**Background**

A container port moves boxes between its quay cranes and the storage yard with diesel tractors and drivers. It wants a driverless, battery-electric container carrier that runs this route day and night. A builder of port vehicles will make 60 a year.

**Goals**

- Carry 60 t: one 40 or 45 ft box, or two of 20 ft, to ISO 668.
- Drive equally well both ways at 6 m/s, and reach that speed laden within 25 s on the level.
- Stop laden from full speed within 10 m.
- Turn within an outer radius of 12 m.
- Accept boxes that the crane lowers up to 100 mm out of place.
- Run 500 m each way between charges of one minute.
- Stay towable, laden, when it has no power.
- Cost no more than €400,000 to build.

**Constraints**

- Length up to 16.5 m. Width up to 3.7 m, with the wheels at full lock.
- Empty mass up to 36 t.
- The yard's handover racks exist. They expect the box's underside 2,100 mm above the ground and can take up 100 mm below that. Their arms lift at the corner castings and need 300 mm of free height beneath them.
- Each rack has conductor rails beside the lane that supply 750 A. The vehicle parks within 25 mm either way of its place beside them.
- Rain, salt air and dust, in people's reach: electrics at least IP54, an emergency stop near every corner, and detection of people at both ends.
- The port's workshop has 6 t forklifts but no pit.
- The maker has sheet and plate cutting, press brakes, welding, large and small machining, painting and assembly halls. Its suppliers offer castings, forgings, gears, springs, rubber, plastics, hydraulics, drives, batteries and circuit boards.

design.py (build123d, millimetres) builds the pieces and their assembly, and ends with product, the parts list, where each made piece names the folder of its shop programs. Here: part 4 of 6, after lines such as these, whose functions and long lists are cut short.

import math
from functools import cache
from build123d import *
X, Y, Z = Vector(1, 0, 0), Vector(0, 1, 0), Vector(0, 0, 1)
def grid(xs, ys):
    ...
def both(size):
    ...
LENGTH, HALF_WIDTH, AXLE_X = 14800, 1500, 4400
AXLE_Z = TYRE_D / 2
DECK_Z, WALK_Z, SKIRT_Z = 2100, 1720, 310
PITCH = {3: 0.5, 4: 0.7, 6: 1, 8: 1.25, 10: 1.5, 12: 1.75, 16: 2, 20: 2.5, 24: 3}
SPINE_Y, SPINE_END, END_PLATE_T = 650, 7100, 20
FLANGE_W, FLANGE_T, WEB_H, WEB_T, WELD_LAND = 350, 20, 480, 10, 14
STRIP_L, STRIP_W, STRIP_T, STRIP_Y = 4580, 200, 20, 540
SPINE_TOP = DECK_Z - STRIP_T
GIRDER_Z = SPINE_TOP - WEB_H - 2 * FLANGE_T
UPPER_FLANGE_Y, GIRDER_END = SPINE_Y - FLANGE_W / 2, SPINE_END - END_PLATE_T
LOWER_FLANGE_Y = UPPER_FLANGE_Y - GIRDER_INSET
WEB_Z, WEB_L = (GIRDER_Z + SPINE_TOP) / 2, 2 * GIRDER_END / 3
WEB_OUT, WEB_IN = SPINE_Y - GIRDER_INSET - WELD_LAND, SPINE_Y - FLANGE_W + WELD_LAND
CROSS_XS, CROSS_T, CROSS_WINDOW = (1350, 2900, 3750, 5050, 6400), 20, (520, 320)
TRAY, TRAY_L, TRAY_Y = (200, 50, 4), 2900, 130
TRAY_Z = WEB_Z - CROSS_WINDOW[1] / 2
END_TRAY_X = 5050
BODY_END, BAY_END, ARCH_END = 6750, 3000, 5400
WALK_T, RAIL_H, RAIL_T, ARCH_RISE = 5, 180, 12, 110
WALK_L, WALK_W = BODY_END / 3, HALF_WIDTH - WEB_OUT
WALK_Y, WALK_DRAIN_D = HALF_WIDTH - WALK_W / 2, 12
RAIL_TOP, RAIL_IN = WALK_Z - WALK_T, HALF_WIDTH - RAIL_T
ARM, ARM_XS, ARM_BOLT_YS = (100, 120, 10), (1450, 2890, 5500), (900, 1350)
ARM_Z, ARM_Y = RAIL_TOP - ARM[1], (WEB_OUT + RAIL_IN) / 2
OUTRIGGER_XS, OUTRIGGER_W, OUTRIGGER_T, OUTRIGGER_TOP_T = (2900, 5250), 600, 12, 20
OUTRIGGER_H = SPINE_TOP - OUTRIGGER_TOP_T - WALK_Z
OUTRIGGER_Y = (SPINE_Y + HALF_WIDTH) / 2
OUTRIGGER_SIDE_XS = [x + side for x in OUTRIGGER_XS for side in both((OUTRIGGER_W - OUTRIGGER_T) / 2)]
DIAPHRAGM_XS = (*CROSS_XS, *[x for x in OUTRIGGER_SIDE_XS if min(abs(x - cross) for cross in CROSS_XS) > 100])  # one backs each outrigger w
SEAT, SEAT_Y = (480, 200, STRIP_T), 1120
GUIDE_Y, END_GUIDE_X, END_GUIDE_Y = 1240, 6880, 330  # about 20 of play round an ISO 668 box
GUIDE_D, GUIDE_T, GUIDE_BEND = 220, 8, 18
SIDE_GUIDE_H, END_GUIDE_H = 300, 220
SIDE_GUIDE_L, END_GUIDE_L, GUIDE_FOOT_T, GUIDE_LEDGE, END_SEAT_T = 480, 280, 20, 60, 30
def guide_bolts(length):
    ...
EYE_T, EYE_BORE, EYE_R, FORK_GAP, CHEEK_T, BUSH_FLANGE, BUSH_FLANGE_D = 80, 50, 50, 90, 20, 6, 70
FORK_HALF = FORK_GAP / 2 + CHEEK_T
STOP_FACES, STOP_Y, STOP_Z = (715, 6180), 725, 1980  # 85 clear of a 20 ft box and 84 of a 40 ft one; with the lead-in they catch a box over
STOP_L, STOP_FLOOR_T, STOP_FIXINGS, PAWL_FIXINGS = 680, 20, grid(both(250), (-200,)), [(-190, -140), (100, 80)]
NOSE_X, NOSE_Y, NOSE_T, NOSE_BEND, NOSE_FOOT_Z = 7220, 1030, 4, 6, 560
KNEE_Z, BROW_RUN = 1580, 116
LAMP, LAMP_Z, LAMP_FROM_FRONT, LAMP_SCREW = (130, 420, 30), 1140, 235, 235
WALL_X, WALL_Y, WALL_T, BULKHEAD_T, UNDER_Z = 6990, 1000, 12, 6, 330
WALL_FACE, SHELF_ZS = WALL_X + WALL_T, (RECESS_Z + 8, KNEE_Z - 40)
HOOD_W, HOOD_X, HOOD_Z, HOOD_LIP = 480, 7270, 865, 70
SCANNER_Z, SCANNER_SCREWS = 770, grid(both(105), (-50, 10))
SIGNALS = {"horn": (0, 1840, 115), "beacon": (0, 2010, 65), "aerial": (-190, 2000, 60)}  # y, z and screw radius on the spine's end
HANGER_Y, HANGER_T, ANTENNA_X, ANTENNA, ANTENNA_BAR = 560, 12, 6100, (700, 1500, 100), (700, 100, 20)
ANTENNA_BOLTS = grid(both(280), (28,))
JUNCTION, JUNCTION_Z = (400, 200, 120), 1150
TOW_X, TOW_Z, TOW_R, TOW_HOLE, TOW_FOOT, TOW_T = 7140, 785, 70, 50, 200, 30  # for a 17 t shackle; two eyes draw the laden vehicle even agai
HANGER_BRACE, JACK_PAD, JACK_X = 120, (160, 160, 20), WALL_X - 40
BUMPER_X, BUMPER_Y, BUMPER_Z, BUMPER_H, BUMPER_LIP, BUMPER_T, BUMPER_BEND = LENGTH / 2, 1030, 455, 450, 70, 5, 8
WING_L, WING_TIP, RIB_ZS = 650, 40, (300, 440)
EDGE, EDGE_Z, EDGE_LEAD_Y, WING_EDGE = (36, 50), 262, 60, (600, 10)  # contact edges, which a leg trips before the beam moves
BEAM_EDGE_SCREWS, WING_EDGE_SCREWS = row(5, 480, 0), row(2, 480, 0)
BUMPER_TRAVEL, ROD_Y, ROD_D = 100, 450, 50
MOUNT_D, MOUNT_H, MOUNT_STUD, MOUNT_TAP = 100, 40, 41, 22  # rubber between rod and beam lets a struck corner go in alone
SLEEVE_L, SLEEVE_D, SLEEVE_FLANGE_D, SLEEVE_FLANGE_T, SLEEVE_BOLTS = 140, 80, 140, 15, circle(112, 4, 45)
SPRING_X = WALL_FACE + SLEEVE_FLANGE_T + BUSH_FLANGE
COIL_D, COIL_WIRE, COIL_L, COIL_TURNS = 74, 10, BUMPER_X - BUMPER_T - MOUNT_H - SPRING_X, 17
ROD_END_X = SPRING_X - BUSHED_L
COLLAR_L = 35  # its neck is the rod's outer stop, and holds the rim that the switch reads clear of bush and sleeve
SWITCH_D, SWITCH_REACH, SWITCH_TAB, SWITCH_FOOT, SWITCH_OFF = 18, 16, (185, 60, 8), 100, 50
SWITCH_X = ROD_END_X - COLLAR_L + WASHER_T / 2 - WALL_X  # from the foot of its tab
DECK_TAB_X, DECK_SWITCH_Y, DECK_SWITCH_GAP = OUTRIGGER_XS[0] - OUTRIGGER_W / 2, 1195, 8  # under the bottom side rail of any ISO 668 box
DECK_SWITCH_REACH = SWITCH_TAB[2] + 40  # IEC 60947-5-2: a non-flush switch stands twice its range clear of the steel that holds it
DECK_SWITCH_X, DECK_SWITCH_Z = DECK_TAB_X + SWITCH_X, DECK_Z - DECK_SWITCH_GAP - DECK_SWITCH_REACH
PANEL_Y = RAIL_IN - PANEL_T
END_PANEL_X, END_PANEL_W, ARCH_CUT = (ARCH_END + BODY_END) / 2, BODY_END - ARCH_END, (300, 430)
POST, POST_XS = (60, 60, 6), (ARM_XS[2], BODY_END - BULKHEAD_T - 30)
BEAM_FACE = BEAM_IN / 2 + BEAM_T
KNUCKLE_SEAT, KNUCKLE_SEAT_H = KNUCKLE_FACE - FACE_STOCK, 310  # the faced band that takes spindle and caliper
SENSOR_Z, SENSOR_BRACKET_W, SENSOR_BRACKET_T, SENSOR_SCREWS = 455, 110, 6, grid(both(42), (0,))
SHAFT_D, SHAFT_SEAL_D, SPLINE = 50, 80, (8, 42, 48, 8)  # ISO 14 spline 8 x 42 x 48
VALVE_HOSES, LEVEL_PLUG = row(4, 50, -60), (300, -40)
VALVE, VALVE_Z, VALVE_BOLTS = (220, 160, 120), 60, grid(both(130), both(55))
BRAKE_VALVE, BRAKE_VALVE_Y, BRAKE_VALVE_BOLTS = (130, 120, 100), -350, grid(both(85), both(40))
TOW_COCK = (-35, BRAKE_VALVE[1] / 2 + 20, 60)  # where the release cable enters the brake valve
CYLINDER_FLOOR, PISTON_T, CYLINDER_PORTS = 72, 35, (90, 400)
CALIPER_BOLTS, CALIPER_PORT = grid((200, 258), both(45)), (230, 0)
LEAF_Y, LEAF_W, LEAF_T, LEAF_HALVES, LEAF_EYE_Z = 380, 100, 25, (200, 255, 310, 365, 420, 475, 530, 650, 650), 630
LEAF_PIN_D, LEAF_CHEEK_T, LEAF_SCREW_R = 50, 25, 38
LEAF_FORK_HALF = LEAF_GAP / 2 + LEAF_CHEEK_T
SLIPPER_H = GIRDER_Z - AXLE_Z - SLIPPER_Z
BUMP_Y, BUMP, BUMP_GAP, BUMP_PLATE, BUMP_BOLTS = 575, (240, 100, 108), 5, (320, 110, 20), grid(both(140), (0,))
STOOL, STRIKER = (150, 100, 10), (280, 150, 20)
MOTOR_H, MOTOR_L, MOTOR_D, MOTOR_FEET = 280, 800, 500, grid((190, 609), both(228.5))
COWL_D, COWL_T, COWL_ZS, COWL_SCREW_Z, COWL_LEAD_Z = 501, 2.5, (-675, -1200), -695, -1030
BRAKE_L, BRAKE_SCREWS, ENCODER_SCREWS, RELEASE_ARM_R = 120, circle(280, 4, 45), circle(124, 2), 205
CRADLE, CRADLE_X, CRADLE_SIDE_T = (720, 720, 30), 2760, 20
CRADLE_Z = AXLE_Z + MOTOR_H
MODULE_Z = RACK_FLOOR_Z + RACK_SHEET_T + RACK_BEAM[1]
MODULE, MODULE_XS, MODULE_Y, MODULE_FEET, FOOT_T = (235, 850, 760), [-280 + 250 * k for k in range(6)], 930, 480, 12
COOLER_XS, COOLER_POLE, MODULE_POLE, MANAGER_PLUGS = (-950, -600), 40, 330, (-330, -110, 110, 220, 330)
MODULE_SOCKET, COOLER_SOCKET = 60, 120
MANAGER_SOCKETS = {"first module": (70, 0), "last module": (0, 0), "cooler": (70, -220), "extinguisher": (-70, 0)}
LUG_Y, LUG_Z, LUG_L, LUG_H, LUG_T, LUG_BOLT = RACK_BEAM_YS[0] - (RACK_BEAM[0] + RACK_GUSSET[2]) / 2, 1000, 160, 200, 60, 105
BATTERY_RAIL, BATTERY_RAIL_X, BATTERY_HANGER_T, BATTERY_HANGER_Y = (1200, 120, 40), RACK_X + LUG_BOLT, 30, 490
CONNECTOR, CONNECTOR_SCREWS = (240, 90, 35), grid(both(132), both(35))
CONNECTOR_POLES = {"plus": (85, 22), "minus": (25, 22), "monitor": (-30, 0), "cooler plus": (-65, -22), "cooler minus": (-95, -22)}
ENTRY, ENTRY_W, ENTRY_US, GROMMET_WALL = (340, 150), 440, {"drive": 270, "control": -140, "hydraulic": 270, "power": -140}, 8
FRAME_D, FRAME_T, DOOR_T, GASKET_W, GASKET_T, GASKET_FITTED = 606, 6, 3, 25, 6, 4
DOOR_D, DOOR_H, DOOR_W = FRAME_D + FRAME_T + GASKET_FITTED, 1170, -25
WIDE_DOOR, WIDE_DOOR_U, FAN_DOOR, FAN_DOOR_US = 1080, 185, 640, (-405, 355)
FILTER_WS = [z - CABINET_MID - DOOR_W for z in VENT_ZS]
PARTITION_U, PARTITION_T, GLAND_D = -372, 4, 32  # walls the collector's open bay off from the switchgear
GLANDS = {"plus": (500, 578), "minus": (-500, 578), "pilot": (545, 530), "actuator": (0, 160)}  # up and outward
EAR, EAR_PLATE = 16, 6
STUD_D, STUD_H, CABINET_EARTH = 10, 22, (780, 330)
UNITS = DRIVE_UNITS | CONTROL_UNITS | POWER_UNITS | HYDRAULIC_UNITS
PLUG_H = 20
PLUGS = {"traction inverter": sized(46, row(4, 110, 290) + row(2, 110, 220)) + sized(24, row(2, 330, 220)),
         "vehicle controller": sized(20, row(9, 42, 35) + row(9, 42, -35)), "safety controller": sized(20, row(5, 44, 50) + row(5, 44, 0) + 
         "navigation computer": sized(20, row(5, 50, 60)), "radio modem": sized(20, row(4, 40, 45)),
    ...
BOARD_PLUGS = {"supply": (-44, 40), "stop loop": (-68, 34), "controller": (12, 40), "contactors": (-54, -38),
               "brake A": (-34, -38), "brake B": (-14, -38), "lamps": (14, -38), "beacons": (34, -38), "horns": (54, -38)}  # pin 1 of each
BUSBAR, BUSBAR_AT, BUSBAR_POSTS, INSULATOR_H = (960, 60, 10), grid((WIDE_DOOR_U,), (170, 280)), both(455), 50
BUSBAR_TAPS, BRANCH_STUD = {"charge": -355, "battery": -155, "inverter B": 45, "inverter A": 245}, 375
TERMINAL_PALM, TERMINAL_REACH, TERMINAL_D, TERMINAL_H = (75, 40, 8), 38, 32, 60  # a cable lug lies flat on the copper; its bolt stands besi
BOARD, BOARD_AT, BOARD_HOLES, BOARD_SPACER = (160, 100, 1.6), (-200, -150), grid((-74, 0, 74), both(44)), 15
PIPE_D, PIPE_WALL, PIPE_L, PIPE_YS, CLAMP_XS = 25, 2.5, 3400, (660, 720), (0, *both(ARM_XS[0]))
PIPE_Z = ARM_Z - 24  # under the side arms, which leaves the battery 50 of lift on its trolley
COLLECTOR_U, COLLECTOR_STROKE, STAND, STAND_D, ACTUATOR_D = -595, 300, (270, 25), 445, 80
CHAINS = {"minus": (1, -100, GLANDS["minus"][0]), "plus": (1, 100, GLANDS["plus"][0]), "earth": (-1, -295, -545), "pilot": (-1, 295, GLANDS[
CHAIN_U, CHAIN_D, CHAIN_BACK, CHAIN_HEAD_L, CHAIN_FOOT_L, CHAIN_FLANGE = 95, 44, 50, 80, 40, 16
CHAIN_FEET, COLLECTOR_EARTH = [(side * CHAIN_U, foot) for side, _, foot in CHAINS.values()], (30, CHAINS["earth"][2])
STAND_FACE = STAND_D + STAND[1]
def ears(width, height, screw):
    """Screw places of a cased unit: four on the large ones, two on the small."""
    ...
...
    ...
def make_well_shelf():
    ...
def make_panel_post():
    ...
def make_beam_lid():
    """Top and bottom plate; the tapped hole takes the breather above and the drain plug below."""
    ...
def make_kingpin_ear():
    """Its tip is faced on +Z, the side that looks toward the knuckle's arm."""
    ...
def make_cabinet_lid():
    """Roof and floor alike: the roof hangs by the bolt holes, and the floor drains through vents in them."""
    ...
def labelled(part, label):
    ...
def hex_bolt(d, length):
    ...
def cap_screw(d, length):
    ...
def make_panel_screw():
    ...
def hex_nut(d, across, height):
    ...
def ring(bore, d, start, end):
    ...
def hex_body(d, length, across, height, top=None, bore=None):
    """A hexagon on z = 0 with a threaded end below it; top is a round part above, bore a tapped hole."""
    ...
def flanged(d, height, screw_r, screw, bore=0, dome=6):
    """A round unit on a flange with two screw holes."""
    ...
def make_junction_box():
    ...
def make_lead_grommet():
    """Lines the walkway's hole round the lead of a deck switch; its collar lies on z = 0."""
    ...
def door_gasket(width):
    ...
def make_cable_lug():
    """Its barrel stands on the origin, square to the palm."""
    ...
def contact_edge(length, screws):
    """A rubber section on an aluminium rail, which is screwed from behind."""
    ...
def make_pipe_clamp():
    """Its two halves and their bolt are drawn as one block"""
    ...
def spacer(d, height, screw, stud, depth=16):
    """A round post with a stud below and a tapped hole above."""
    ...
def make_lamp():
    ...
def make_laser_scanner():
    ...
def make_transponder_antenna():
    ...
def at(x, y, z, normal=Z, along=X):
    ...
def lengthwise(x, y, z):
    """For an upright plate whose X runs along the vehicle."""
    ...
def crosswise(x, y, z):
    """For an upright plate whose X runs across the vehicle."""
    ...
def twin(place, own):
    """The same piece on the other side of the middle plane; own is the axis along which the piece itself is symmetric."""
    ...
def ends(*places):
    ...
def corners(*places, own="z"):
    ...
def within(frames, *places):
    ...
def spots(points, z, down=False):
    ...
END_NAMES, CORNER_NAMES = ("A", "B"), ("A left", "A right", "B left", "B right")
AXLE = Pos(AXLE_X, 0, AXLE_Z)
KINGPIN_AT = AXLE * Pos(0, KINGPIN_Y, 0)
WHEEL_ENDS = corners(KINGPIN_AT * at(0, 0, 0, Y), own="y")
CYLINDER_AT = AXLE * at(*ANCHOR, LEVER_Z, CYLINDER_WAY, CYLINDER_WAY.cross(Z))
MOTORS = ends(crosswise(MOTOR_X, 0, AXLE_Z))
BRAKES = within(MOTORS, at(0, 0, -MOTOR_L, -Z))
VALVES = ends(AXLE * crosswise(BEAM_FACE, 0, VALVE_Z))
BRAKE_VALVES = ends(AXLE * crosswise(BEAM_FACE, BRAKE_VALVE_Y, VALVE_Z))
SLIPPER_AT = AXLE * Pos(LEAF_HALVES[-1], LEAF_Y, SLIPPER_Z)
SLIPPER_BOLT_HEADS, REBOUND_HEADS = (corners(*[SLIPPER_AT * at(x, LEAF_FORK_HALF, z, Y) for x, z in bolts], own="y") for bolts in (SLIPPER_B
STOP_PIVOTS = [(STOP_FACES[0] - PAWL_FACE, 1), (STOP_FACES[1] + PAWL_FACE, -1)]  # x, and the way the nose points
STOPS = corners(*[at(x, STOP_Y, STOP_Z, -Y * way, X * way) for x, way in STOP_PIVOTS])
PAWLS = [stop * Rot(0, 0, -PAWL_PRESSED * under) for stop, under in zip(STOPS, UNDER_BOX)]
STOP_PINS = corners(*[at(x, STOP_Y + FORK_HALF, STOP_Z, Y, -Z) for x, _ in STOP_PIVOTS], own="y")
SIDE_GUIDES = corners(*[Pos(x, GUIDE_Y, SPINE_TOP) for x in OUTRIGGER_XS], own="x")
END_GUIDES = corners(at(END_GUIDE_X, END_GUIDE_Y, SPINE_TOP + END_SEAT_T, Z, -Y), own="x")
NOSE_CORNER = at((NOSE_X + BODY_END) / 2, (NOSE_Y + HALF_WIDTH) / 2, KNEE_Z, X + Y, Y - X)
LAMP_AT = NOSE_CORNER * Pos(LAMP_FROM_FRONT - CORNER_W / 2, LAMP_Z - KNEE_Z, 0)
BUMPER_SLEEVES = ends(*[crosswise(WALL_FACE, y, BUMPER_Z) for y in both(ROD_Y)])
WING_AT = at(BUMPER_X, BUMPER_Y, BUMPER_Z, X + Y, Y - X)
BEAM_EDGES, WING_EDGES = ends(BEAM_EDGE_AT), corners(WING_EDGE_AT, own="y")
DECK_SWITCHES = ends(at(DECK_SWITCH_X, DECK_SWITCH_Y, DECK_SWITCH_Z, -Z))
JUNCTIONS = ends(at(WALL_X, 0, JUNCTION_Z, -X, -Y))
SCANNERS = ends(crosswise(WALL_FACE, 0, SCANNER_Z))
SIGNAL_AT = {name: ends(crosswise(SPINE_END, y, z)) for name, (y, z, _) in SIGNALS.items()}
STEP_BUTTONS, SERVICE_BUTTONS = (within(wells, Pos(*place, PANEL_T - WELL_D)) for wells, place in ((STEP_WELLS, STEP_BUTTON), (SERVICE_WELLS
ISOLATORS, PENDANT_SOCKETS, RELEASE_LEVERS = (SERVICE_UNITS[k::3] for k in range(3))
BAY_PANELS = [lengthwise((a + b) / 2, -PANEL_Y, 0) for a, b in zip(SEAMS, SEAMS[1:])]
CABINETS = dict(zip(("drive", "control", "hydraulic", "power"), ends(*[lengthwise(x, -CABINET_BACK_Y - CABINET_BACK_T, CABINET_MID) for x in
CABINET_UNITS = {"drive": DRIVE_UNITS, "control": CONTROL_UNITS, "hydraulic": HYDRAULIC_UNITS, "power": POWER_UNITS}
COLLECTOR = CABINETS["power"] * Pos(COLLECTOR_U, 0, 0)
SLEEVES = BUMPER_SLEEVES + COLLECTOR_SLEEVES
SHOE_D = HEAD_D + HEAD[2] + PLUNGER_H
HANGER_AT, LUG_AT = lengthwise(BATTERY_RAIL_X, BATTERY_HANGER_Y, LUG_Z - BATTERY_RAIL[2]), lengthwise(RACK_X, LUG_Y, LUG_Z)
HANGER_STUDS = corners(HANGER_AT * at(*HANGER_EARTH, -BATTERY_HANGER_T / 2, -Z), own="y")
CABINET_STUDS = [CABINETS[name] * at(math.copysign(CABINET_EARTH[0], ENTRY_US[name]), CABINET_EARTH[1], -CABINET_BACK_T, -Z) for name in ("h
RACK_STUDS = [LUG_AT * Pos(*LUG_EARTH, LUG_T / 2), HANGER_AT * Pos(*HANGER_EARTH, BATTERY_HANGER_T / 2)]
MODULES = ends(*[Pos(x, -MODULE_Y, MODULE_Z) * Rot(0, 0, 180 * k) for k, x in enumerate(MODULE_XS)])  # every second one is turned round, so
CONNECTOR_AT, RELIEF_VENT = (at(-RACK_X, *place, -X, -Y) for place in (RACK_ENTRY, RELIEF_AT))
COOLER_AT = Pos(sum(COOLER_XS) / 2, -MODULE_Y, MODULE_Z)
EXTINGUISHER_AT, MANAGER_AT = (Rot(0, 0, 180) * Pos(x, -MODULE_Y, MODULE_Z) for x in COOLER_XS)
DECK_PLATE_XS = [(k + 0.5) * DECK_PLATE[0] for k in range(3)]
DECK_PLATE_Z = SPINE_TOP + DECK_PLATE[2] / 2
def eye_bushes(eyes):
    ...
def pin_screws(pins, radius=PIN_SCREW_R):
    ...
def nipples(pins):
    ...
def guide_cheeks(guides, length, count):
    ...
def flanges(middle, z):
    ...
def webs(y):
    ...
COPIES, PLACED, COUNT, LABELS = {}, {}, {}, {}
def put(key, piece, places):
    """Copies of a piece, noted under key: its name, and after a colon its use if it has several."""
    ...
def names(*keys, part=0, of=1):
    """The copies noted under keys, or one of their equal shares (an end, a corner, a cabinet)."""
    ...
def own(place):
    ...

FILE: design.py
def against(place):
    return -Plane(place).z_dir


def outward(place):
    return Y * math.copysign(1, place.position.Y)


def endward(place):
    return X * math.copysign(1, place.position.X)


def rounded(vector):
    return [round(v, 4) + 0.0 for v in vector]


def fit(way, travel, *keys, part=0, of=1, singly=False):
    """Steps that put these copies in, one kind after the other; way is a direction, or follows from a copy's place."""
    steps = {}
    for key in keys:
        for name in names(key, part=part, of=of):
            towards = rounded(way(PLACED[name].location) if callable(way) else way)
            steps.setdefault((name if singly else key, *towards), {"put": [], "from": towards, "travel": travel})["put"].append(name)
    return list(steps.values())


def thread_in(key, *moves, part=0, of=1):
    """Steps for copies that come a roundabout way: the moves (way, distance) from their place outward."""
    return [{"put": [name], "path": [rounded((way(PLACED[name].location) if callable(way) else way) * distance) for way, distance in moves]} for name in names(key, part=part, of=of)]


def unit(way, travel, *keys, part=0, of=1):
    """One step for the parts of a bought unit."""
    copies = names(*keys, part=part, of=of)
    return [{"put": copies, "from": rounded(way(PLACED[copies[0]].location) if callable(way) else way), "travel": travel}]


def group(name, *steps):
    return [{"group": name, "steps": [step for some in steps for step in some]}]


def bring(name, way, travel):
    return [{"put": ["@" + name], "from": rounded(way), "travel": travel}]


def made(material, finish, *pieces, **more):
    return {name: {"folder": name.lower().replace(" ", "_"), "material": material, "finish": finish, **more} for name in pieces}


def bought(sold_as, material, finish, threads=(), **kilograms):
    """Kilograms gives each part of the unit by its name."""
    return {name.replace("_", " "): {"bought": sold_as, "material": material, "finish": finish, "grams": round(kg * 1000), **({"threads": list(threads)} if threads and k == 0 else {})}
            for k, (name, kg) in enumerate(kilograms.items())}


def thread(d, start, end, male=False, pitch=None):
    return {"male": male, "d": d, "pitch": pitch or PITCH[d], "from": list(start), "to": list(end)}


def tapped(d, places, start, end):
    return [thread(d, (x, y, start), (x, y, end)) for x, y in places]


def spot(place, *point):
    return rounded((place * Pos(*point)).position if point else place.position)


# ==== Cables and hoses
# They are drawn without most of their lugs, fittings and ties

ORANGE, BLACK, GREY_LEAD, VIOLET, EARTH = "#e2661a rubber", "black rubber", "#7d8387 plastic", "#6a4a9c plastic", "#9db52a plastic"
LANE_Z = TRAY_Z + 30
MAIN_LEAD, HALF_LEAD = 30, 25  # 300 and 185 mm2 of copper in 150 C insulation: 900 and 650 A


def point(place, *offset):
    return (place * Pos(*offset)).position


def lead(d, finish, *path, body="frame", last=None, bends=None):
    """A cable along straight runs through path, with each corner rounded; last names another body, and how many points at the end lie on it.
    Bends gives the radius at those corners that are wider than the usual."""
    path = [Vector(p) for p in path]
    ways = [(b - a).normalized() for a, b in zip(path, path[1:])]
    through = [(path[0], ways[0])]
    for k, (corner, before, after) in enumerate(zip(path[1:], ways, ways[1:]), 1):
        reach = (bends or {}).get(k, 3.6 * d) * math.tan(math.radians(before.get_angle(after)) / 2)
        if reach > 0.5:
            through += [(p, way) for p, way in ((corner - before * reach, before), (corner + after * reach, after)) if (p - through[-1][0]).length > 0.5]
    through.append((path[-1], ways[-1]))
    bodies = [body] * len(through)
    if last:
        bodies[-last[1]:] = [last[0]] * last[1]
    return {"d": d, "finish": finish, "through": [[on, [round(v, 1) for v in p], rounded(way)] for on, (p, way) in zip(bodies, through)]}


def plug(name, number, copy=0):
    """A plug in a cabinet: the cabinet, and the place across, up and outward."""
    cabinet = next(key for key, units in CABINET_UNITS.items() if name in units)
    (x, y), (_, u, w) = UNITS[name][4][copy], PLUGS[name][number]
    return cabinet, x + u, y + w, UNITS[name][2] + PLUG_H


def bus(pole, tap=None):
    """The lug of a tap on a busbar, or without one the stud of the small leads."""
    u, height = (BUSBAR_TAPS[tap], TERMINAL_H) if tap else (BRANCH_STUD, STUD_H)
    return "power", BUSBAR_AT[pole][0] + u, BUSBAR_AT[pole][1], INSULATOR_H + BUSBAR[2] + height


def board(name):
    return "control", BOARD_AT[0] + BOARD_PLUGS[name][0], BOARD_AT[1] + BOARD_PLUGS[name][1], BOARD_SPACER + BOARD[2]

def harness():
    cables, used = [], dict.fromkeys(CABINETS, 0)
    clear = {"drive": 455, "control": 215, "hydraulic": 550, "power": 250}  # leads cross in front of the units
    signal_lanes = [(-TRAY_Y + 14 * k, TRAY_Z + z) for z in (12, 28) for k in range(-6, 7)]

    def level(cabinet):
        return clear[cabinet] + 14 * (len(cables) % 7)

    def inside(d, finish, a, b, depth=0):
        frame, depth = CABINETS[a[0]], depth or level(a[0])
        cables.append(lead(d, finish, point(frame, *a[1:]), point(frame, *a[1:3], depth), point(frame, *b[1:3], depth), point(frame, *b[1:])))

    def leave(end, depth=0):
        """From a plug to the cabinet's grommet, and out through the next free place in it."""
        cabinet, frame, depth = end[0], CABINETS[end[0]], depth or level(end[0])
        columns, rows, pitch, rise = (13, 4, 24, 28) if cabinet == "control" else (9, 3, 34, 38)
        u = ENTRY_US[cabinet] + math.copysign(pitch, ENTRY_US[cabinet]) * ((columns - 1) / 2 - used[cabinet] % columns)
        w = ENTRY_W + rise * (used[cabinet] // columns - (rows - 1) / 2)
        used[cabinet] += 1
        return [point(frame, *end[1:]), point(frame, *end[1:3], depth), point(frame, u, w, depth), point(frame, u, w, -150)]

    def rise(path, y, z=LANE_Z):
        """On from the grommet to the lane at y, and up between the girders."""
        x, _, height = path[-1]
        return [*path[:-1], (x, y, height), (x, y, z)]

    def along(d, finish, a, b, lane=None, depth=0):
        y, z = lane or signal_lanes.pop(0)
        cables.append(lead(d, finish, *rise(leave(a), y, z), *rise(leave(b, depth), y, z)[::-1]))

    def across(d, finish, a, b):
        cables.append(lead(d, finish, *leave(a), *leave(b)[::-1]))

    def drop(d, finish, start, y, z, *tail, depth=0):
        """To a motor: down between the battery and the blower, then along the points of tail."""
        path, first = leave(start, depth), tail[0]
        x, near = path[-1].X, path[-1].X * first.X > 0
        far = math.copysign(1700, first.X)
        way = [*path[:-1], (x, y, path[-1].Z)] if near else [*rise(path, y, z), (far, y, z)]
        cables.append(lead(d, finish, *way, (far, first.Y, first.Z), *tail))

    # Battery: each module's minus pole goes to the plus pole of the next, and the two ends of the string to the manager
    string = MODULES[len(MODULE_XS):] + MODULES[:len(MODULE_XS)]
    minus, plus = ([point(module, 0, y, MODULE[2] + PLUG_H) for module in string] for y in both(MODULE_POLE))
    manager = [point(MANAGER_AT, 0, y, MODULE[2] + PLUG_H) for y in MANAGER_PLUGS]
    for a, b in (*zip(minus, plus[1:]), (plus[0], manager[3]), (minus[-1], manager[4])):
        cables.append(lead(MAIN_LEAD, ORANGE, a, a + Z * 109, b + Z * 109, b))

    # The cell monitors lie in a ring from the manager through all modules and back; the manager also commands the cooler and fires the extinguisher
    def hop(d, finish, a, b, height):
        cables.append(lead(d, finish, a, (a.X, a.Y, MODULE_Z + MODULE[2] + height), (b.X, b.Y, MODULE_Z + MODULE[2] + height), b))

    small = {name: point(MANAGER_AT, *place, MODULE[2] + PLUG_H) for name, place in MANAGER_SOCKETS.items()}
    taps = [module.position + Vector(side * math.copysign(MODULE_SOCKET, module.position.Y), 0, MODULE[2] + PLUG_H) for module in string for side in (1, -1)]
    for a, b in zip((small["first module"], *taps[1::2]), (*taps[::2], small["last module"])):
        hop(8, VIOLET, a, b, 55)
    hop(8, VIOLET, small["cooler"], point(COOLER_AT, COOLER_SOCKET, MODULE_POLE, MODULE[2] + PLUG_H), 85)
    hop(6, GREY_LEAD, small["extinguisher"], point(EXTINGUISHER_AT, 0, 0, 730), 55)

    def sockets(name):
        """A pole of the battery's connector, inside the rack and outside."""
        return [point(CONNECTOR_AT, *CONNECTOR_POLES[name], depth) for depth in both(CONNECTOR[2])]

    def to_connector(d, finish, start, name):
        inner = sockets(name)[0]
        cables.append(lead(d, finish, start, (start.X, start.Y, inner.Z), inner + X * 150, inner))

    def from_rack(d, finish, start, name, end, depth=0):
        outer, path = sockets(name)[1], leave(end, depth)
        to_connector(d, finish, start, name)
        cables.append(lead(d, finish, outer, outer - X * 200, (path[-1].X, outer.Y, path[-1].Z), *path[-2::-1]))

    from_rack(MAIN_LEAD, ORANGE, manager[0], "plus", plug("service disconnect", 1), 470)
    from_rack(MAIN_LEAD, ORANGE, manager[1], "minus", plug("service disconnect", 3), 435)
    for pole, (x, name) in enumerate(zip(both(COOLER_POLE), ("cooler plus", "cooler minus"))):
        from_rack(10, ORANGE, point(COOLER_AT, x, MODULE_POLE, MODULE[2] + PLUG_H), name, plug("branch fuses", 1 + 4 * pole))
    monitor, outer = rise(leave(plug("vehicle controller", 15)), *signal_lanes.pop(0)), sockets("monitor")[1]
    cables.append(lead(8, VIOLET, *monitor, (-1600, *monitor[-1][1:]), (-1600, outer.Y, 1500), (-1500, outer.Y, outer.Z), outer))
    to_connector(8, VIOLET, manager[2], "monitor")

    # The link: contactors 0 and 1 are the plus and minus of the collector, 2 and 3 those of the battery
    inside(MAIN_LEAD, ORANGE, plug("service disconnect", 0), plug("main fuse", 1))
    inside(MAIN_LEAD, ORANGE, plug("main fuse", 0), plug("contactor", 1, 2))
    inside(MAIN_LEAD, ORANGE, plug("service disconnect", 2), plug("contactor", 1, 3), 330)
    for k in range(4):
        inside(MAIN_LEAD if k > 1 else HALF_LEAD, ORANGE, plug("contactor", 0, k), bus(k % 2, "battery" if k > 1 else "charge"))
    inside(8, ORANGE, plug("precharge unit", 0), plug("main fuse", 3))
    inside(8, ORANGE, plug("precharge unit", 1), bus(0))
    for pole, source in enumerate((plug("main fuse", 2), plug("service disconnect", 4))):
        for k, tap_name in enumerate(("inverter B", "inverter A")):
            across(HALF_LEAD, ORANGE, bus(pole, tap_name), plug("traction inverter", pole, k))
        inside(12, ORANGE, bus(pole), plug("branch fuses", 4 * pole))
        along(12, ORANGE, plug("branch fuses", 2 + 4 * pole), plug("pump inverter", pole), (TRAY_Y + 50 + 20 * pole, TRAY_Z + 12))
        inside(8, ORANGE, plug("branch fuses", 3 + 4 * pole), plug("insulation monitor", pole))
        inside(8, ORANGE, source, plug("converter fuse", pole), 170 + 15 * pole)  # ahead of the main contactors, so that a stop leaves the 24 V on charge
        inside(8, ORANGE, plug("converter fuse", 2 + pole), plug("converter", pole), 200 + 15 * pole)
        inside(5, GREY_LEAD, plug("precharge unit", 2 + pole), plug("contactor", 2, 2 + pole))  # coils: minus closes first, plus once the link is up
        inside(5, GREY_LEAD, plug("precharge unit", 5 + pole), plug("contactor", 3, 2 + pole))  # mirror contacts
        along(8, GREY_LEAD, plug("safety controller", 8 + pole), plug("contactor", 2, pole))  # each charge contactor has an output of its own
        along(8, GREY_LEAD, plug("safety controller", 10 + pole), plug("contactor", 3, pole))  # and is read back
        inside(6, ORANGE, plug("contactor", 4, pole), plug("shoe monitor", pole), 170 + 15 * pole)
    along(8, GREY_LEAD, plug("safety controller", 12), plug("shoe monitor", 2))
    along(8, GREY_LEAD, plug("safety controller", 14), plug("service disconnect", 5))

    # Collector: each lead passes its gland (the earth lead, from a stud on the stand, needs none) and the chain's foot, and lies in the chain from there to its shoe.
    frame, lane = CABINETS["power"], signal_lanes.pop(0)
    for k, (name, (side, w, foot)) in enumerate(CHAINS.items()):
        u, radius, body = side * CHAIN_U, abs(foot - w) / 2, f"shoe {k + 1}"
        if name == "earth":
            d, finish, depth = 16, EARTH, STAND_FACE + STUD_H + 60
            path = [point(COLLECTOR, *COLLECTOR_EARTH, z) for z in (STAND_FACE + STUD_H, depth)]
        elif name == "pilot":
            d, finish, depth = 8, GREY_LEAD, GLANDS[name][1]
            path = [*rise(leave(plug("safety controller", 13)), *lane), *rise(leave(("power", PARTITION_U + 100, foot, depth), 400), *lane)[::-1]]
        else:
            d, finish, depth, start = HALF_LEAD, ORANGE, GLANDS[name][1], plug("contactor", 1, name == "minus")[1:]
            path = [point(frame, *p) for p in (start, (*start[:2], depth), (PARTITION_U + 170, foot, depth))]
        loop = [point(COLLECTOR, u, y, CHAIN_BACK) for y in (foot, w)]
        path += [point(COLLECTOR, u, foot, depth), *loop, point(COLLECTOR, u, w, SHOE_D - TERMINAL_H)]
        cables.append(lead(d, finish, *path, last=(body, 1), bends=dict.fromkeys((len(path) - 3, len(path) - 2), radius)))
        cables.append(lead(CHAIN_D, BLACK, point(COLLECTOR, u, foot, STAND_D - CHAIN_FOOT_L), *loop, point(COLLECTOR, u, w, SHOE_D - CHAIN_HEAD_L), last=(body, 1), bends={1: radius, 2: radius}))

    # Earth straps from the cabinets and the rack to the frame
    for a, b in zip(HANGER_STUDS, CABINET_STUDS):
        start, end = point(a, 0, 0, STUD_H), point(b, 0, 0, STUD_H)
        cables.append(lead(12, EARTH, start, start + own(a) * 30, (start + end) / 2 - Z * 40, end + own(b) * 30, end))
    a, b = (point(place, 0, 0, STUD_H) for place in RACK_STUDS)
    cables.append(lead(16, EARTH, a, (a.X, 250, a.Z), (b.X, 250, b.Z), b))

    # Motors; the leads of encoder and brake enter through the two sides of the cowl
    for k, (motor, brake) in enumerate(zip(MOTORS, BRAKES)):
        inverter, encoder, coil = 1 - k, -MOTOR_L - BRAKE_L - 70, -MOTOR_L - BRAKE_L
        drop(40, ORANGE, plug("traction inverter", 2, inverter), 70, TRAY_Z + 32, point(motor, 0, -MOTOR_D / 2 - 60, -560) + Y * 70, depth=570)
        drop(10, ORANGE, plug("traction inverter", 4, inverter), 25, LANE_Z, point(motor, 0, 0, COWL_ZS[1] - PLUG_H))
        for finish, start, y, z, side, x, end in ((VIOLET, plug("traction inverter", 3, inverter), 0, LANE_Z, 1, 0, encoder), (BLACK, board(f"brake {'AB'[k]}"), -110, TRAY_Z + 44, -1, -110, coil)):
            drop(8, finish, start, y, z, *[point(motor, *p) for p in ((side * 300, 0, COWL_LEAD_Z), (x, 0, COWL_LEAD_Z), (x, 0, end))])
        along(8, GREY_LEAD, plug("safety controller", k), plug("traction inverter", 6, k))  # safe torque off
        along(10, VIOLET, plug("vehicle controller", 13 + k), plug("traction inverter", 7, k))  # 24 V and fieldbus: setpoints out, speed and distance back
        fan = "drive", FAN_DOOR_US[k], DOOR_W + FILTER_WS[0], DOOR_D + DOOR_T - 90
        inside(7, BLACK, plug("traction inverter", 5, k), fan, 420)

    # 24 V: its plus runs from the buffer battery through both isolators to the terminal rail
    def to_niche(unit, u, w, x, y, z):
        """From a lane down and through the window of the end hanger to the back of a unit in a service niche."""
        end = point(unit, u, w, 0)
        way = math.copysign(1, end.X)
        return [(way * x, y, z), (way * x, y, end.Z), (way * x, way * 750, end.Z), (end.X, way * 1150, end.Z), end]

    def through_isolator(unit, w, x, lane_y):
        return [(math.copysign(x, unit.position.X), lane_y, TRAY_Z + 62), *to_niche(unit, 0, w, x, 60, TRAY_Z + 62)]

    for pole in range(2):
        inside(12, BLACK, plug("converter", 2 + pole), plug("buffer battery", pole), 400)
    along(16, BLACK, plug("terminal rail", 1), plug("buffer battery", 3), (TRAY_Y - 10, TRAY_Z + 14), 400)
    near, far = -TRAY_Y - 40, -TRAY_Y - 65
    cables.append(lead(16, BLACK, *rise(leave(plug("buffer battery", 2), 400), near, TRAY_Z + 62), *through_isolator(ISOLATORS[0], 9, 6110, near)))
    cables.append(lead(16, BLACK, *through_isolator(ISOLATORS[0], -9, 6140, far)[::-1], *through_isolator(ISOLATORS[1], -9, 6140, far)))
    cables.append(lead(16, BLACK, *rise(leave(plug("terminal rail", 0)), near, TRAY_Z + 62), *through_isolator(ISOLATORS[1], 9, 6110, near)))

    # The controllers
    for k, end in enumerate((board("supply"), plug("vehicle controller", 0), plug("safety controller", 4), plug("navigation computer", 0), plug("radio modem", 0))):
        inside(7, BLACK, plug("terminal rail", 4 + k), end)
    for a, b in ((plug("navigation computer", 1), plug("vehicle controller", 8)), (plug("navigation computer", 4), plug("radio modem", 1)),
                 (plug("vehicle controller", 7), plug("safety controller", 5)), (plug("vehicle controller", 9), board("controller")),
                 (plug("safety controller", 6), plug("safety relay", 1)), (plug("terminal rail", 12), plug("safety relay", 2)), (plug("safety relay", 0), board("stop loop")),
                 *[(plug("terminal rail", 9 + k), board(name)) for k, name in enumerate(("lamps", "beacons", "horns"))]):
        inside(7, VIOLET, a, b)
    inside(10, BLACK, plug("safety relay", 5), plug("vehicle controller", 16))  # the supply of the outputs to steering valves and actuator
    across(8, GREY_LEAD, plug("safety relay", 6), plug("safety block", 4))
    along(8, GREY_LEAD, board("contactors"), plug("precharge unit", 4))
    along(8, GREY_LEAD, plug("safety controller", 7), plug("insulation monitor", 2))
    (w, depth), lane = GLANDS["actuator"], signal_lanes.pop(0)
    path = [*rise(leave(plug("vehicle controller", 10)), *lane), *rise(leave(("power", PARTITION_U + 80, w, depth), 240), *lane)[::-1]]
    cables.append(lead(10, BLACK, *path, point(COLLECTOR, ACTUATOR_D / 2, w, depth)))
    across(8, VIOLET, plug("vehicle controller", 11), plug("pump inverter", 3))
    across(8, GREY_LEAD, plug("vehicle controller", 12), plug("manifold", 9))

    # Hydraulic unit
    (u, w), front = UNITS["pump unit"][4][0], UNITS["pump unit"][2] / 2 + 20
    inside(16, ORANGE, plug("pump inverter", 2), ("hydraulic", u, w + 260, front + 200))
    inside(42, BLACK, plug("oil tank", 1), ("hydraulic", u + 30, w - 370, front + 80), 600)
    inside(25, BLACK, ("hydraulic", u - 30, w - 290, front + 80), plug("manifold", 6))
    inside(25, BLACK, plug("manifold", 5), plug("oil tank", 0))
    inside(12, BLACK, plug("oil tank", 2), plug("hand pump", 0))
    inside(12, BLACK, plug("hand pump", 1), plug("manifold", 0))
    for k, (x, y) in enumerate(UNITS["accumulator"][4]):
        inside(20, BLACK, plug("manifold", 7 + k), plug("safety block", 2 + k), 300)  # pressure, and the dump's return
        inside(20, BLACK, plug("safety block", k), ("hydraulic", x, y + UNITS["accumulator"][1] / 2 - 90, UNITS["accumulator"][2] + PLUG_H))

    # Axles: pressure and return, the valve's lead, the angle sensor, the hoses to cylinders and calipers
    for k, (valve, way) in enumerate(zip(VALVES, (1, -1))):
        port_x, top = way * (AXLE_X + BEAM_FACE + 60), AXLE_Z + VALVE_Z + VALVE[1] / 2
        for n, (y, pipe_y) in enumerate(zip((40, 80), PIPE_YS)):
            tail = [(port_x, y, LANE_Z), (port_x, y, top)]
            start = leave(plug("manifold", 1 + 2 * k + n))
            if k == 0:
                cables.append(lead(PIPE_D, BLACK, *rise(start, y), *tail))
            else:
                (x, _, z), turn, low = start[-1], 2260 + 60 * n, GIRDER_Z - 60
                ends_of_pipe = [[(side * x, pipe_y, z) for x, z in ((turn, low), (PIPE_L / 2 + 120, PIPE_Z), (PIPE_L / 2, PIPE_Z))] for side in (1, -1)]
                cables.append(lead(PIPE_D, BLACK, *start[:-1], (x, 440 - 60 * n, z), (turn, 440 - 60 * n, low), *ends_of_pipe[0]))
                cables.append(lead(PIPE_D, BLACK, *ends_of_pipe[1][::-1], (-turn, y, low), (-turn, y, LANE_Z + 20), (port_x, y, LANE_Z + 20), tail[1]))
        cables.append(lead(10, GREY_LEAD, *rise(leave(plug("vehicle controller", 1 + k)), 10, LANE_Z + 60), (port_x, 10, LANE_Z + 60), (port_x, 10, top)))
        sensor, over = point(ends(KINGPIN_AT)[k], 0, 0, SENSOR_Z + 55), way * (AXLE_X - 220)
        cables.append(lead(7, GREY_LEAD, *rise(leave(plug("vehicle controller", 3 + k)), -15, LANE_Z + 75), (over, -15, LANE_Z + 75), (over, -15, 1420), (over, way * 660, 1420), (sensor.X, sensor.Y, 1420), sensor))
        switch, x, y = point(DECK_SWITCHES[k], 0, 0, 48), way * 2370, way * 760
        cables.append(lead(6, GREY_LEAD, *rise(leave(plug("vehicle controller", 5 + k)), 0, LANE_Z + 90), (x, 0, LANE_Z + 90), (x, 0, 1530), (x, y, 1530), (x, y, 1660), (switch.X, switch.Y, 1660), switch))

        # The brake valve takes oil and its service command from the steering valve, and is held off by the safety relay
        brake, (width, height, _) = BRAKE_VALVES[k], BRAKE_VALVE
        for d, finish, w in ((16, BLACK, 30), (16, BLACK, 0), (8, GREY_LEAD, -30)):
            cables.append(lead(d, finish, point(valve, -VALVE[0] / 2, w, 60), point(brake, width / 2, w, 60)))
        x, end = port_x + way * 25, point(brake, 30, height / 2, 85)
        cables.append(lead(8, GREY_LEAD, *rise(leave(plug("safety relay", 3 + k)), -10, LANE_Z + 105), (x, -10, LANE_Z + 105), (x, -10, 1060), (x, end.Y, 1060), end))
        outlets = {1: [(30, height / 2, 30), (30, 150, 30), (300 - BRAKE_VALVE_Y, 150, 30)], -1: [(-width / 2, 0, 60), (-width / 2 - 70, 0, 60)]}
        for n, side in enumerate((1, -1)):
            corner, barrel = CORNER_NAMES[2 * k + n], corners(CYLINDER_AT, own="y")[2 * k + n]
            for (u, w), z in zip(VALVE_HOSES[2:], CYLINDER_PORTS):
                cables.append(lead(16, BLACK, point(valve, side * u, w, VALVE[2]), point(valve, side * u, w, VALVE[2] + 115), point(barrel, 150, 0, z), point(barrel, 72, 0, z), last=(f"barrel {corner}", 3)))
            wheel_end = WHEEL_ENDS[2 * k + n]
            cables.append(lead(10, BLACK, *[point(brake, *p) for p in outlets[side]], point(valve, side * 540, 300, 155),
                               point(wheel_end, *CALIPER_PORT, -20), point(wheel_end, *CALIPER_PORT, KNUCKLE_SEAT), last=(f"knuckle {corner}", 3)))

        # Towing: the lever in the service niche draws two pull cables, to the parking brake's release arm and to the brake valve's cock
        lever, high, cock = RELEASE_LEVERS[1 - k], LANE_Z + 120, point(brake, *TOW_COCK)
        arm = [point(MOTORS[k], 0, y, z) for y, z in ((400, COWL_LEAD_Z), (RELEASE_ARM_R, COWL_LEAD_Z), (RELEASE_ARM_R, -MOTOR_L - BRAKE_L))]
        for n, (y, x, tail) in enumerate(((130, 2500, [(way * 2500, 130, arm[0].Z), *arm]), (170, 4700, [(way * 4700, 170, 1080), (cock.X, cock.Y, 1080), cock]))):
            path = [*to_niche(lever, 14 * n - 7, 7, 6120 - 30 * n, y, high)[::-1], (way * x, y, high), *tail]
            cables.append(lead(10, BLACK, *path, bends=dict.fromkeys(range(1, len(path) - (3 if n == 0 else 1)), 100)))

    # Ends: three trunks to each junction box, and its leads; the aerial has a lead of its own from the modem
    for k, (turn, way) in enumerate(zip(ends(Location()), (1, -1))):
        def socket(number):
            return point(JUNCTIONS[0], *PLUGS["junction box"][number][1:], JUNCTION[2] + PLUG_H)

        def branch(d, number, x, *path):
            start = socket(number)
            cables.append(lead(d, GREY_LEAD, *[point(turn, *p) for p in (start, (x, start.Y, start.Z), *path)]))

        for n, (finish, start) in enumerate(((BLACK, plug("terminal rail", 2 + k)), (GREY_LEAD, plug("safety controller", 2 + k)), (VIOLET, plug("navigation computer", 2 + k)))):
            (y, z), end = signal_lanes.pop(0), point(turn, *socket((0, 7, 1)[n]))
            x = way * (6560 + 20 * n)
            cables.append(lead(12, finish, *rise(leave(start), y, z), (x, y, z), (x, y, 1500), (x, end.Y, end.Z), end))
        lamp = LAMP_AT.position
        for side, numbers, button in ((1, (8, 9, 10), SERVICE_BUTTONS[1]), (-1, (15, 14, 13), STEP_BUTTONS[0])):
            branch(8, numbers[0], 6700, (6700, side * 1040, LAMP_Z), (lamp.X - lamp.Y + 1040, side * 1040, LAMP_Z), (lamp.X, side * lamp.Y, LAMP_Z))
            end = point(button, 0, 0, -55)
            branch(8, numbers[1], 6280, (6280, side * 750, 1100), (end.X, side * 1100, end.Z), end)
            x = WALL_X + SWITCH_X
            branch(6, numbers[2], 6760, (6760, side * 200, BUMPER_Z), (x, side * 200, BUMPER_Z), (x, side * (ROD_Y - SWITCH_OFF - SWITCH_TAB[2] / 2 - 48), BUMPER_Z))
        branch(10, 11, 6790, (6790, 0, SCANNER_Z), (WALL_FACE, 0, SCANNER_Z))
        branch(12, 12, ANTENNA_X + 200, (ANTENNA_X + 200, 0, 600), (ANTENNA_X + 200, 0, UNDER_Z - ANTENNA_BAR[2] + PLUG_H))
        for number, (y, z, _) in ((3, SIGNALS["horn"]), (4, SIGNALS["beacon"])):
            branch(8, number, 6780 - 20 * number, (6780 - 20 * number, y, z), (SPINE_END, y, z))
        (y, z), x, end = signal_lanes.pop(0), way * 6660, SIGNAL_AT["aerial"][k].position
        cables.append(lead(10, BLACK, *rise(leave(plug("radio modem", 2 + k)), y, z), (x, y, z), (x, end.Y, end.Z), end))  # 50 ohm coaxial
        for number, end in ((2, point(RELEASE_LEVERS[1], 0, -8, 0)), (5, PENDANT_SOCKETS[1].position)):
            branch(10, number, 6200 + 10 * number, (6200 + 10 * number, 750, 1100), (end.X, 1150, end.Z), end)

        # Contact edges: one lead with slack for the bumper's travel, and a link round each corner
        start, y, bumper = socket(16), -EDGE_LEAD_Y, f"bumper {END_NAMES[k]}"
        path = (start, (6815, y, start.Z), (6815, y, 290), (7030, y, 290), (7170, y - 200, 280), (7310, y, EDGE_Z), (BUMPER_X, y, EDGE_Z))
        cables.append(lead(7, GREY_LEAD, *[point(turn, *p) for p in path], last=(bumper, 3)))
        for n, side in enumerate((1, -1)):
            middle, wing = EDGE[1] / 2, WING_EDGES[2 * k + n]
            path = point(BEAM_EDGES[k], side * BUMPER_Y, 0, middle), point(BEAM_EDGES[k], side * (BUMPER_Y + middle * math.tan(math.pi / 8)), 0, middle), point(wing, -WING_EDGE[0] / 2, 0, middle)
            cables.append(lead(5, BLACK, *path, body=bumper))
    return cables


if __name__ == "__main__":
    middle_flange, end_flange, girder_web, tray = make_middle_flange(), make_end_flange(), make_girder_web(), make_cable_tray()
    fork_pin, eye_bush, pin_screw, cardan_bolt = make_fork_pin(), make_eye_bush(), hex_bolt(10, 25), hex_bolt(12, 30)
    beam_lid, cabinet_lid, shelf, lamp = make_beam_lid(), make_cabinet_lid(), make_well_shelf(), make_lamp()
    sleeve, washer, rod_bolt = make_guide_sleeve(), make_rod_washer(), hex_bolt(16, 40)
    small_screw, large_screw, switch = cap_screw(6, 16), hex_bolt(10, 16), hex_body(SWITCH_D, SWITCH_REACH, 24, 8, top=(16, 40))
    panel_screw, stud, oil_plug = make_panel_screw(), hex_body(STUD_D, 10, 17, 8, top=(STUD_D, STUD_H - 8)), hex_body(16, 18, 24, 8)
    ear, shaft_seal = make_kingpin_ear(), ring(SHAFT_D + 0.1, SHAFT_SEAL_D + 0.2, -12, 0)  # its lip, which grips the shaft, is left out
    nipple, switch_tab, lug, slipper_bolt, nut_20 = hex_body(8, 8, 9, 5, top=(6.5, 8)), make_switch_tab(), make_cable_lug(), hex_bolt(20, 180), labelled(hex_nut(20, 30, 18), "ISO4032 M20")
    unit_nut, wide_gasket = labelled(hex_nut(6, 10, 5.2), "ISO4032 M6"), door_gasket(WIDE_DOOR)
    low, high = flanges(LOWER_FLANGE_Y, GIRDER_Z + FLANGE_T / 2), flanges(UPPER_FLANGE_Y, SPINE_TOP - FLANGE_T / 2)
    assembly = Compound(children=[
        *put("Middle flange: lower", middle_flange, low[0]),  # Middle flange
        *put("End flange: lower", end_flange, low[1]),  # End flange
        *put("Middle flange: upper", middle_flange, high[0]),  # Middle flange
        *put("End flange: upper", end_flange, high[1]),  # End flange
        *put("Girder web: inner", girder_web, webs(WEB_IN + WEB_T / 2)),  # Girder web
        *put("Girder web: outer", girder_web, webs(WEB_OUT - WEB_T / 2)),  # Girder web
        *put("Diaphragm", make_diaphragm(), corners(*[crosswise(x, (WEB_IN + WEB_OUT) / 2, WEB_Z) for x in DIAPHRAGM_XS])),  # Diaphragm
        *put("Cross member", make_cross_member(), ends(*[crosswise(x, 0, WEB_Z) for x in CROSS_XS])),  # Cross member
        *put("Spine end", make_spine_end(), ends(crosswise(SPINE_END - END_PLATE_T / 2, 0, WEB_Z))),  # Spine end
        *put("Cable tray", tray, spots([(0, TRAY_Y), (END_TRAY_X, -TRAY_Y), (0, -TRAY_Y), (-END_TRAY_X, -TRAY_Y)], TRAY_Z)),  # Cable tray
        *put("Deck strip", make_deck_strip(), spots(grid((-STRIP_L, 0, STRIP_L), both(STRIP_Y)), DECK_Z - STRIP_T / 2)),  # Deck strip
        *put("Deck plate", make_deck_plate(), ends(*[Pos(x, 0, DECK_PLATE_Z) for x in DECK_PLATE_XS])),  # Deck plate
        *put("Side arm", make_side_arm(), corners(*[at(x, ARM_Y, ARM_Z + ARM[1] / 2, -Z, Y) for x in ARM_XS], own="y") + ends(at(0, ARM_Y, ARM_Z + ARM[1] / 2, -Z, Y))),  # Side arm
        *put("Walkway", make_walkway(), corners(*[Pos((k + 0.5) * WALK_L, WALK_Y, WALK_Z - WALK_T / 2) for k in range(3)])),  # Walkway
        *put("Bay rail", make_bay_rail(), ends(lengthwise(0, HALF_WIDTH - RAIL_T / 2, RAIL_TOP - RAIL_H / 2))),  # Bay rail
        *put("Arch rail", make_arch_rail(), corners(lengthwise(AXLE_X, HALF_WIDTH - RAIL_T / 2, RAIL_TOP))),  # Arch rail
        *put("End rail", make_end_rail(), corners(lengthwise(END_PANEL_X, HALF_WIDTH - RAIL_T / 2, RAIL_TOP - RAIL_H / 2))),  # End rail
        *put("Outrigger side", make_outrigger_side(), corners(*[crosswise(x, ARM_Y, WALK_Z + OUTRIGGER_H / 2) for x in OUTRIGGER_SIDE_XS])),  # Outrigger side
        *put("Outrigger end", make_outrigger_end(), corners(*[lengthwise(x, HALF_WIDTH - OUTRIGGER_T / 2, WALK_Z + OUTRIGGER_H / 2) for x in OUTRIGGER_XS])),  # Outrigger end
        *put("Outrigger top", make_outrigger_top(), corners(*[Pos(x, OUTRIGGER_Y, SPINE_TOP - OUTRIGGER_TOP_T / 2) for x in OUTRIGGER_XS], own="x")),  # Outrigger top
        *put("Container seat", make_container_seat(), corners(*[Pos(x, SEAT_Y, DECK_Z - STRIP_T / 2) for x in OUTRIGGER_XS])),  # Container seat
        *put("End guide seat", make_end_guide_seat(), ends(at(END_GUIDE_X + GUIDE_D / 2, 0, SPINE_TOP + END_SEAT_T / 2, Z, -Y))),  # End guide seat
        *put("Leaf cheek", make_leaf_cheek(), corners(*[AXLE * lengthwise(-LEAF_HALVES[-1], LEAF_Y + y, LEAF_EYE_Z) for y in both(LEAF_FORK_HALF - LEAF_CHEEK_T / 2)])),  # Leaf cheek
        *put("Slipper cheek", make_slipper_cheek(), corners(*[SLIPPER_AT * lengthwise(0, y, 0) for y in both(LEAF_FORK_HALF - LEAF_CHEEK_T / 2)])),  # Slipper cheek
        *put("Slipper pad", make_slipper_pad(), corners(SLIPPER_AT * Pos(0, 0, SLIPPER_H / 2), own="y")),  # Slipper pad
        *put("Rebound sleeve", make_rebound_sleeve(), within(REBOUND_HEADS, at(0, 0, -LEAF_FORK_HALF, X, Z))),  # Rebound sleeve
        *put("Slipper bolt: pad", slipper_bolt, SLIPPER_BOLT_HEADS),  # Slipper bolt
        *put("Slipper bolt: rebound", slipper_bolt, REBOUND_HEADS),  # Slipper bolt
        *put("Slipper nut", nut_20, within(SLIPPER_BOLT_HEADS + REBOUND_HEADS, at(0, 0, -2 * LEAF_FORK_HALF, -Z))),  # Slipper nut
        *put("Striker plate", make_striker_plate(), corners(Pos(AXLE_X, BUMP_Y - 15, GIRDER_Z - STRIKER[2] / 2))),  # Striker plate
        *put("Cradle side", make_cradle_side(), corners(lengthwise(CRADLE_X, CRADLE[1] / 2 - CRADLE_SIDE_T, (GIRDER_Z + CRADLE_Z + CRADLE[2]) / 2))),  # Cradle side
        *put("Cradle plate", make_cradle_plate(), ends(Pos(CRADLE_X, 0, CRADLE_Z + CRADLE[2] / 2))),  # Cradle plate
        *put("Battery hanger", make_battery_hanger(), corners(HANGER_AT)),  # Battery hanger
        *put("Battery rail", make_battery_rail(), ends(at(BATTERY_RAIL_X, 0, LUG_Z - BATTERY_RAIL[2] / 2, Z, Y))),  # Battery rail
        *put("Panel post", make_panel_post(), corners(*[at(x, PANEL_Y - POST[1] / 2, (ARM_Z + UNDER_Z) / 2, Y, Z) for x in POST_XS], own="y")),  # Panel post

        *put("Pipe clamp", make_pipe_clamp(), spots(grid(CLAMP_XS, (sum(PIPE_YS) / 2,)), PIPE_Z)),  # Pipe clamp
        *put("Oil pipe", make_oil_pipe(), spots(grid((0,), PIPE_YS), PIPE_Z)),  # Oil pipe

        *put("Side guide foot", make_side_guide_foot(), SIDE_GUIDES),  # Side guide foot
        *put("Side guide shell", make_side_guide_shell(), within(SIDE_GUIDES, Pos(0, 0, GUIDE_FOOT_T))),  # Side guide shell
        *put("Side guide back", make_side_guide_back(), within(SIDE_GUIDES, lengthwise(0, GUIDE_D - GUIDE_T / 2, GUIDE_FOOT_T + (SIDE_GUIDE_H - GUIDE_T) / 2))),  # Side guide back
        *put("Side guide cheek", make_side_guide_cheek(), guide_cheeks(SIDE_GUIDES, SIDE_GUIDE_L, 3)),  # Side guide cheek
        *put("End guide foot", make_end_guide_foot(), END_GUIDES),  # End guide foot
        *put("End guide shell", make_end_guide_shell(), within(END_GUIDES, Pos(0, 0, GUIDE_FOOT_T))),  # End guide shell
        *put("End guide back", make_end_guide_back(), within(END_GUIDES, lengthwise(0, GUIDE_D - GUIDE_T / 2, GUIDE_FOOT_T + (END_GUIDE_H - GUIDE_T) / 2))),  # End guide back
        *put("End guide cheek", make_end_guide_cheek(), guide_cheeks(END_GUIDES, END_GUIDE_L, 2)),  # End guide cheek
        *put("Guide bolt", hex_bolt(20, 40), within(SIDE_GUIDES, *spots(guide_bolts(SIDE_GUIDE_L), GUIDE_FOOT_T)) + within(END_GUIDES, *spots(guide_bolts(END_GUIDE_L), GUIDE_FOOT_T))),  # Guide bolt
        *put("Stop floor", make_stop_floor(), corners(*[Pos(x, (WEB_OUT + STOP_Y + FORK_HALF) / 2, WALK_Z + STOP_FLOOR_T / 2) for x, _ in STOP_PIVOTS])),  # Stop floor
        *put("Stop end", make_stop_end(), corners(*[crosswise(x + side, (WEB_OUT + STOP_Y + FORK_HALF) / 2, (WALK_Z + SPINE_TOP - FLANGE_T) / 2) for x, _ in STOP_PIVOTS for side in both((STOP_L + CHEEK_T) / 2)])),  # Stop end
        *put("Stop cheek", make_stop_cheek(), within(STOPS, *[Pos(0, 0, z) for z in both(FORK_HALF - CHEEK_T / 2)])),  # Stop cheek
        *put("Stop pawl", make_stop_pawl(), PAWLS),  # Stop pawl
        *put("Eye bush: stop", eye_bush, eye_bushes(PAWLS)),  # Eye bush
        *put("Fork pin: stop", fork_pin, STOP_PINS),  # Fork pin
        *put("Pin screw: stop", pin_screw, pin_screws(STOP_PINS)),  # Pin screw
        *put("Grease nipple: stop", nipple, nipples(STOP_PINS)),  # Grease nipple

        *put("Nose front", make_nose_front(), ends(crosswise(NOSE_X, 0, KNEE_Z))),  # Nose front
        *put("Left nose corner", make_left_nose_corner(), ends(NOSE_CORNER)),  # Left nose corner
        *put("Right nose corner", make_right_nose_corner(), ends(twin(NOSE_CORNER, "x"))),  # Right nose corner
        *put("Nose top", make_nose_top(), corners(Pos(BODY_END, WEB_OUT, WALK_Z - WALK_T / 2))),  # Nose top
        *put("Nose floor", make_nose_floor(), corners(Pos(BODY_END, SPINE_Y, UNDER_Z + BULKHEAD_T / 2))),  # Nose floor
        *put("Nose bulkhead", make_nose_bulkhead(), corners(crosswise(BODY_END - BULKHEAD_T / 2, (PANEL_Y + SPINE_Y) / 2, (RAIL_TOP + UNDER_Z) / 2))),  # Nose bulkhead
        *put("Bumper wall", make_bumper_wall(), ends(crosswise(WALL_X + WALL_T / 2, 0, (GIRDER_Z + UNDER_Z) / 2))),  # Bumper wall
        *put("Nose shelf", make_nose_shelf(), corners(*[Pos(BODY_END, 0, z) for z in SHELF_ZS])),  # Nose shelf
        *put("Scanner hood", make_scanner_hood(), ends(Pos(WALL_FACE, 0, HOOD_Z))),  # Scanner hood
        *put("End hanger", make_end_hanger(), corners(lengthwise(ANTENNA_X - ANTENNA[0] / 2, HANGER_Y, UNDER_Z))),  # End hanger
        *put("Tow eye", make_tow_eye(), corners(lengthwise(TOW_X, HANGER_Y, TOW_Z))),  # Tow eye
        *put("Jack pad", make_jack_pad(), corners(Pos(JACK_X, HANGER_Y, UNDER_Z - JACK_PAD[2] / 2))),  # Jack pad
        *put("Antenna bar", make_antenna_bar(), corners(Pos(ANTENNA_X, HANGER_Y, UNDER_Z - ANTENNA_BAR[2] / 2))),  # Antenna bar
        *put("Switch tab: bumper", switch_tab, corners(Pos(WALL_X, ROD_Y - SWITCH_OFF, BUMPER_Z))),  # Switch tab
        *put("Switch tab: deck", switch_tab, ends(lengthwise(DECK_TAB_X, DECK_SWITCH_Y, DECK_SWITCH_Z + SWITCH_TAB[2] / 2))),  # Switch tab
        *put("Bumper beam", make_bumper_beam(), ends(crosswise(BUMPER_X, 0, BUMPER_Z))),  # Bumper beam
        *put("Bumper wing", make_bumper_wing(), corners(WING_AT * Pos(BUMPER_T, 0, -BUMPER_T / 2))),  # Bumper wing
        *put("Bumper rib", make_bumper_rib(), corners(*[Pos(BUMPER_X, BUMPER_Y, z) for z in RIB_ZS])),  # Bumper rib
        *put("Beam edge", contact_edge(2 * BUMPER_Y, BEAM_EDGE_SCREWS), BEAM_EDGES),  # Beam edge
        *put("Wing edge", contact_edge(WING_EDGE[0], WING_EDGE_SCREWS), WING_EDGES),  # Wing edge
        *put("Panel screw: beam edge", panel_screw, within(BEAM_EDGES, *spots(BEAM_EDGE_SCREWS, -BUMPER_T, down=True))),  # Panel screw
        *put("Panel screw: wing edge", panel_screw, within(WING_EDGES, *spots(WING_EDGE_SCREWS, -BUMPER_T, down=True))),  # Panel screw
        *put("Guide sleeve", sleeve, SLEEVES),  # Guide sleeve
        *put("Eye bush: sleeve", eye_bush, within(SLEEVES, Pos(0, 0, SLEEVE_FLANGE_T), at(0, 0, SLEEVE_FLANGE_T - SLEEVE_L, -Z))),  # Eye bush
        *put("Sleeve bolt", hex_bolt(12, 30), within(SLEEVES, *spots(SLEEVE_BOLTS, SLEEVE_FLANGE_T))),  # Sleeve bolt
        *put("Bumper rod", make_bumper_rod(), within(BUMPER_SLEEVES, Pos(0, 0, ROD_END_X - WALL_FACE))),  # Bumper rod
        *put("Rod collar", make_rod_collar(), within(BUMPER_SLEEVES, at(0, 0, ROD_END_X - WALL_FACE, -Z))),  # Rod collar
        *put("Collar bolt", hex_bolt(16, 65), within(BUMPER_SLEEVES, at(0, 0, ROD_END_X - COLLAR_L - WALL_FACE, -Z))),  # Collar bolt
        *put("Bumper mount", spacer(MOUNT_D, MOUNT_H, 16, MOUNT_STUD, MOUNT_TAP), within(BUMPER_SLEEVES, Pos(0, 0, SPRING_X + COIL_L - WALL_FACE))),  # Bumper mount
        *put("Bumper bolt", hex_bolt(16, 25), within(BUMPER_SLEEVES, Pos(0, 0, BUMPER_X - WALL_FACE))),  # Bumper bolt
        *put("Bumper spring", make_bumper_spring(), within(BUMPER_SLEEVES, Pos(0, 0, SPRING_X - WALL_FACE))),  # Bumper spring
        *put("Proximity switch", switch, corners(at(WALL_X + SWITCH_X, ROD_Y - SWITCH_OFF - SWITCH_TAB[2] / 2, BUMPER_Z, -Y), own="y")),  # Proximity switch
        *put("Deck switch", hex_body(SWITCH_D, DECK_SWITCH_REACH, 24, 8, top=(16, 40)), DECK_SWITCHES),  # Deck switch
        *put("Lead grommet", make_lead_grommet(), ends(Pos(DECK_SWITCH_X, DECK_SWITCH_Y, WALK_Z))),  # Lead grommet
        *put("Red lamp", lamp, ends(LAMP_AT)),  # Red lamp
        *put("White lamp", lamp, ends(twin(LAMP_AT, "x"))),  # White lamp
        *put("Lamp screw", cap_screw(4, 10), within(corners(LAMP_AT, own="x"), *spots(grid((0,), both(LAMP_SCREW)), EAR_PLATE))),  # Lamp screw
        *put("Laser scanner", make_laser_scanner(), SCANNERS),  # Laser scanner
        *put("Unit screw: scanner", small_screw, within(SCANNERS, *spots(SCANNER_SCREWS, EAR_PLATE))),  # Unit screw
        *put("Junction box", make_junction_box(), JUNCTIONS),  # Junction box
        *put("Unit screw: junction", small_screw, within(JUNCTIONS, *spots(ears(*JUNCTION[:2], 6), EAR_PLATE))),  # Unit screw
        *put("Horn", flanged(190, 80, SIGNALS["horn"][2], 8, dome=25), SIGNAL_AT["horn"]),  # Horn
        *put("Beacon", flanged(100, 90, SIGNALS["beacon"][2], 8, dome=35), SIGNAL_AT["beacon"]),  # Beacon
        *put("Radio aerial", flanged(90, 55, SIGNALS["aerial"][2], 8, dome=30), SIGNAL_AT["aerial"]),  # Radio aerial
        *put("Signal screw", cap_screw(8, 20), [place for name, frames in SIGNAL_AT.items() for place in within(frames, *spots(grid(both(SIGNALS[name][2]), (0,)), EAR_PLATE))]),  # Signal screw
        *put("Transponder antenna", make_transponder_antenna(), ends(Pos(ANTENNA_X, 0, UNDER_Z - ANTENNA_BAR[2]))),  # Transponder antenna
        *put("Antenna bolt", hex_bolt(16, 50), corners(*[at(ANTENNA_X + x, HANGER_Y + y, UNDER_Z - ANTENNA_BAR[2] - 32, -Z) for x, y in ANTENNA_BOLTS], own="y")),  # Antenna bolt

        *put("Vented cover", make_vented_cover(), ends(*BAY_PANELS[:2])),  # Vented cover
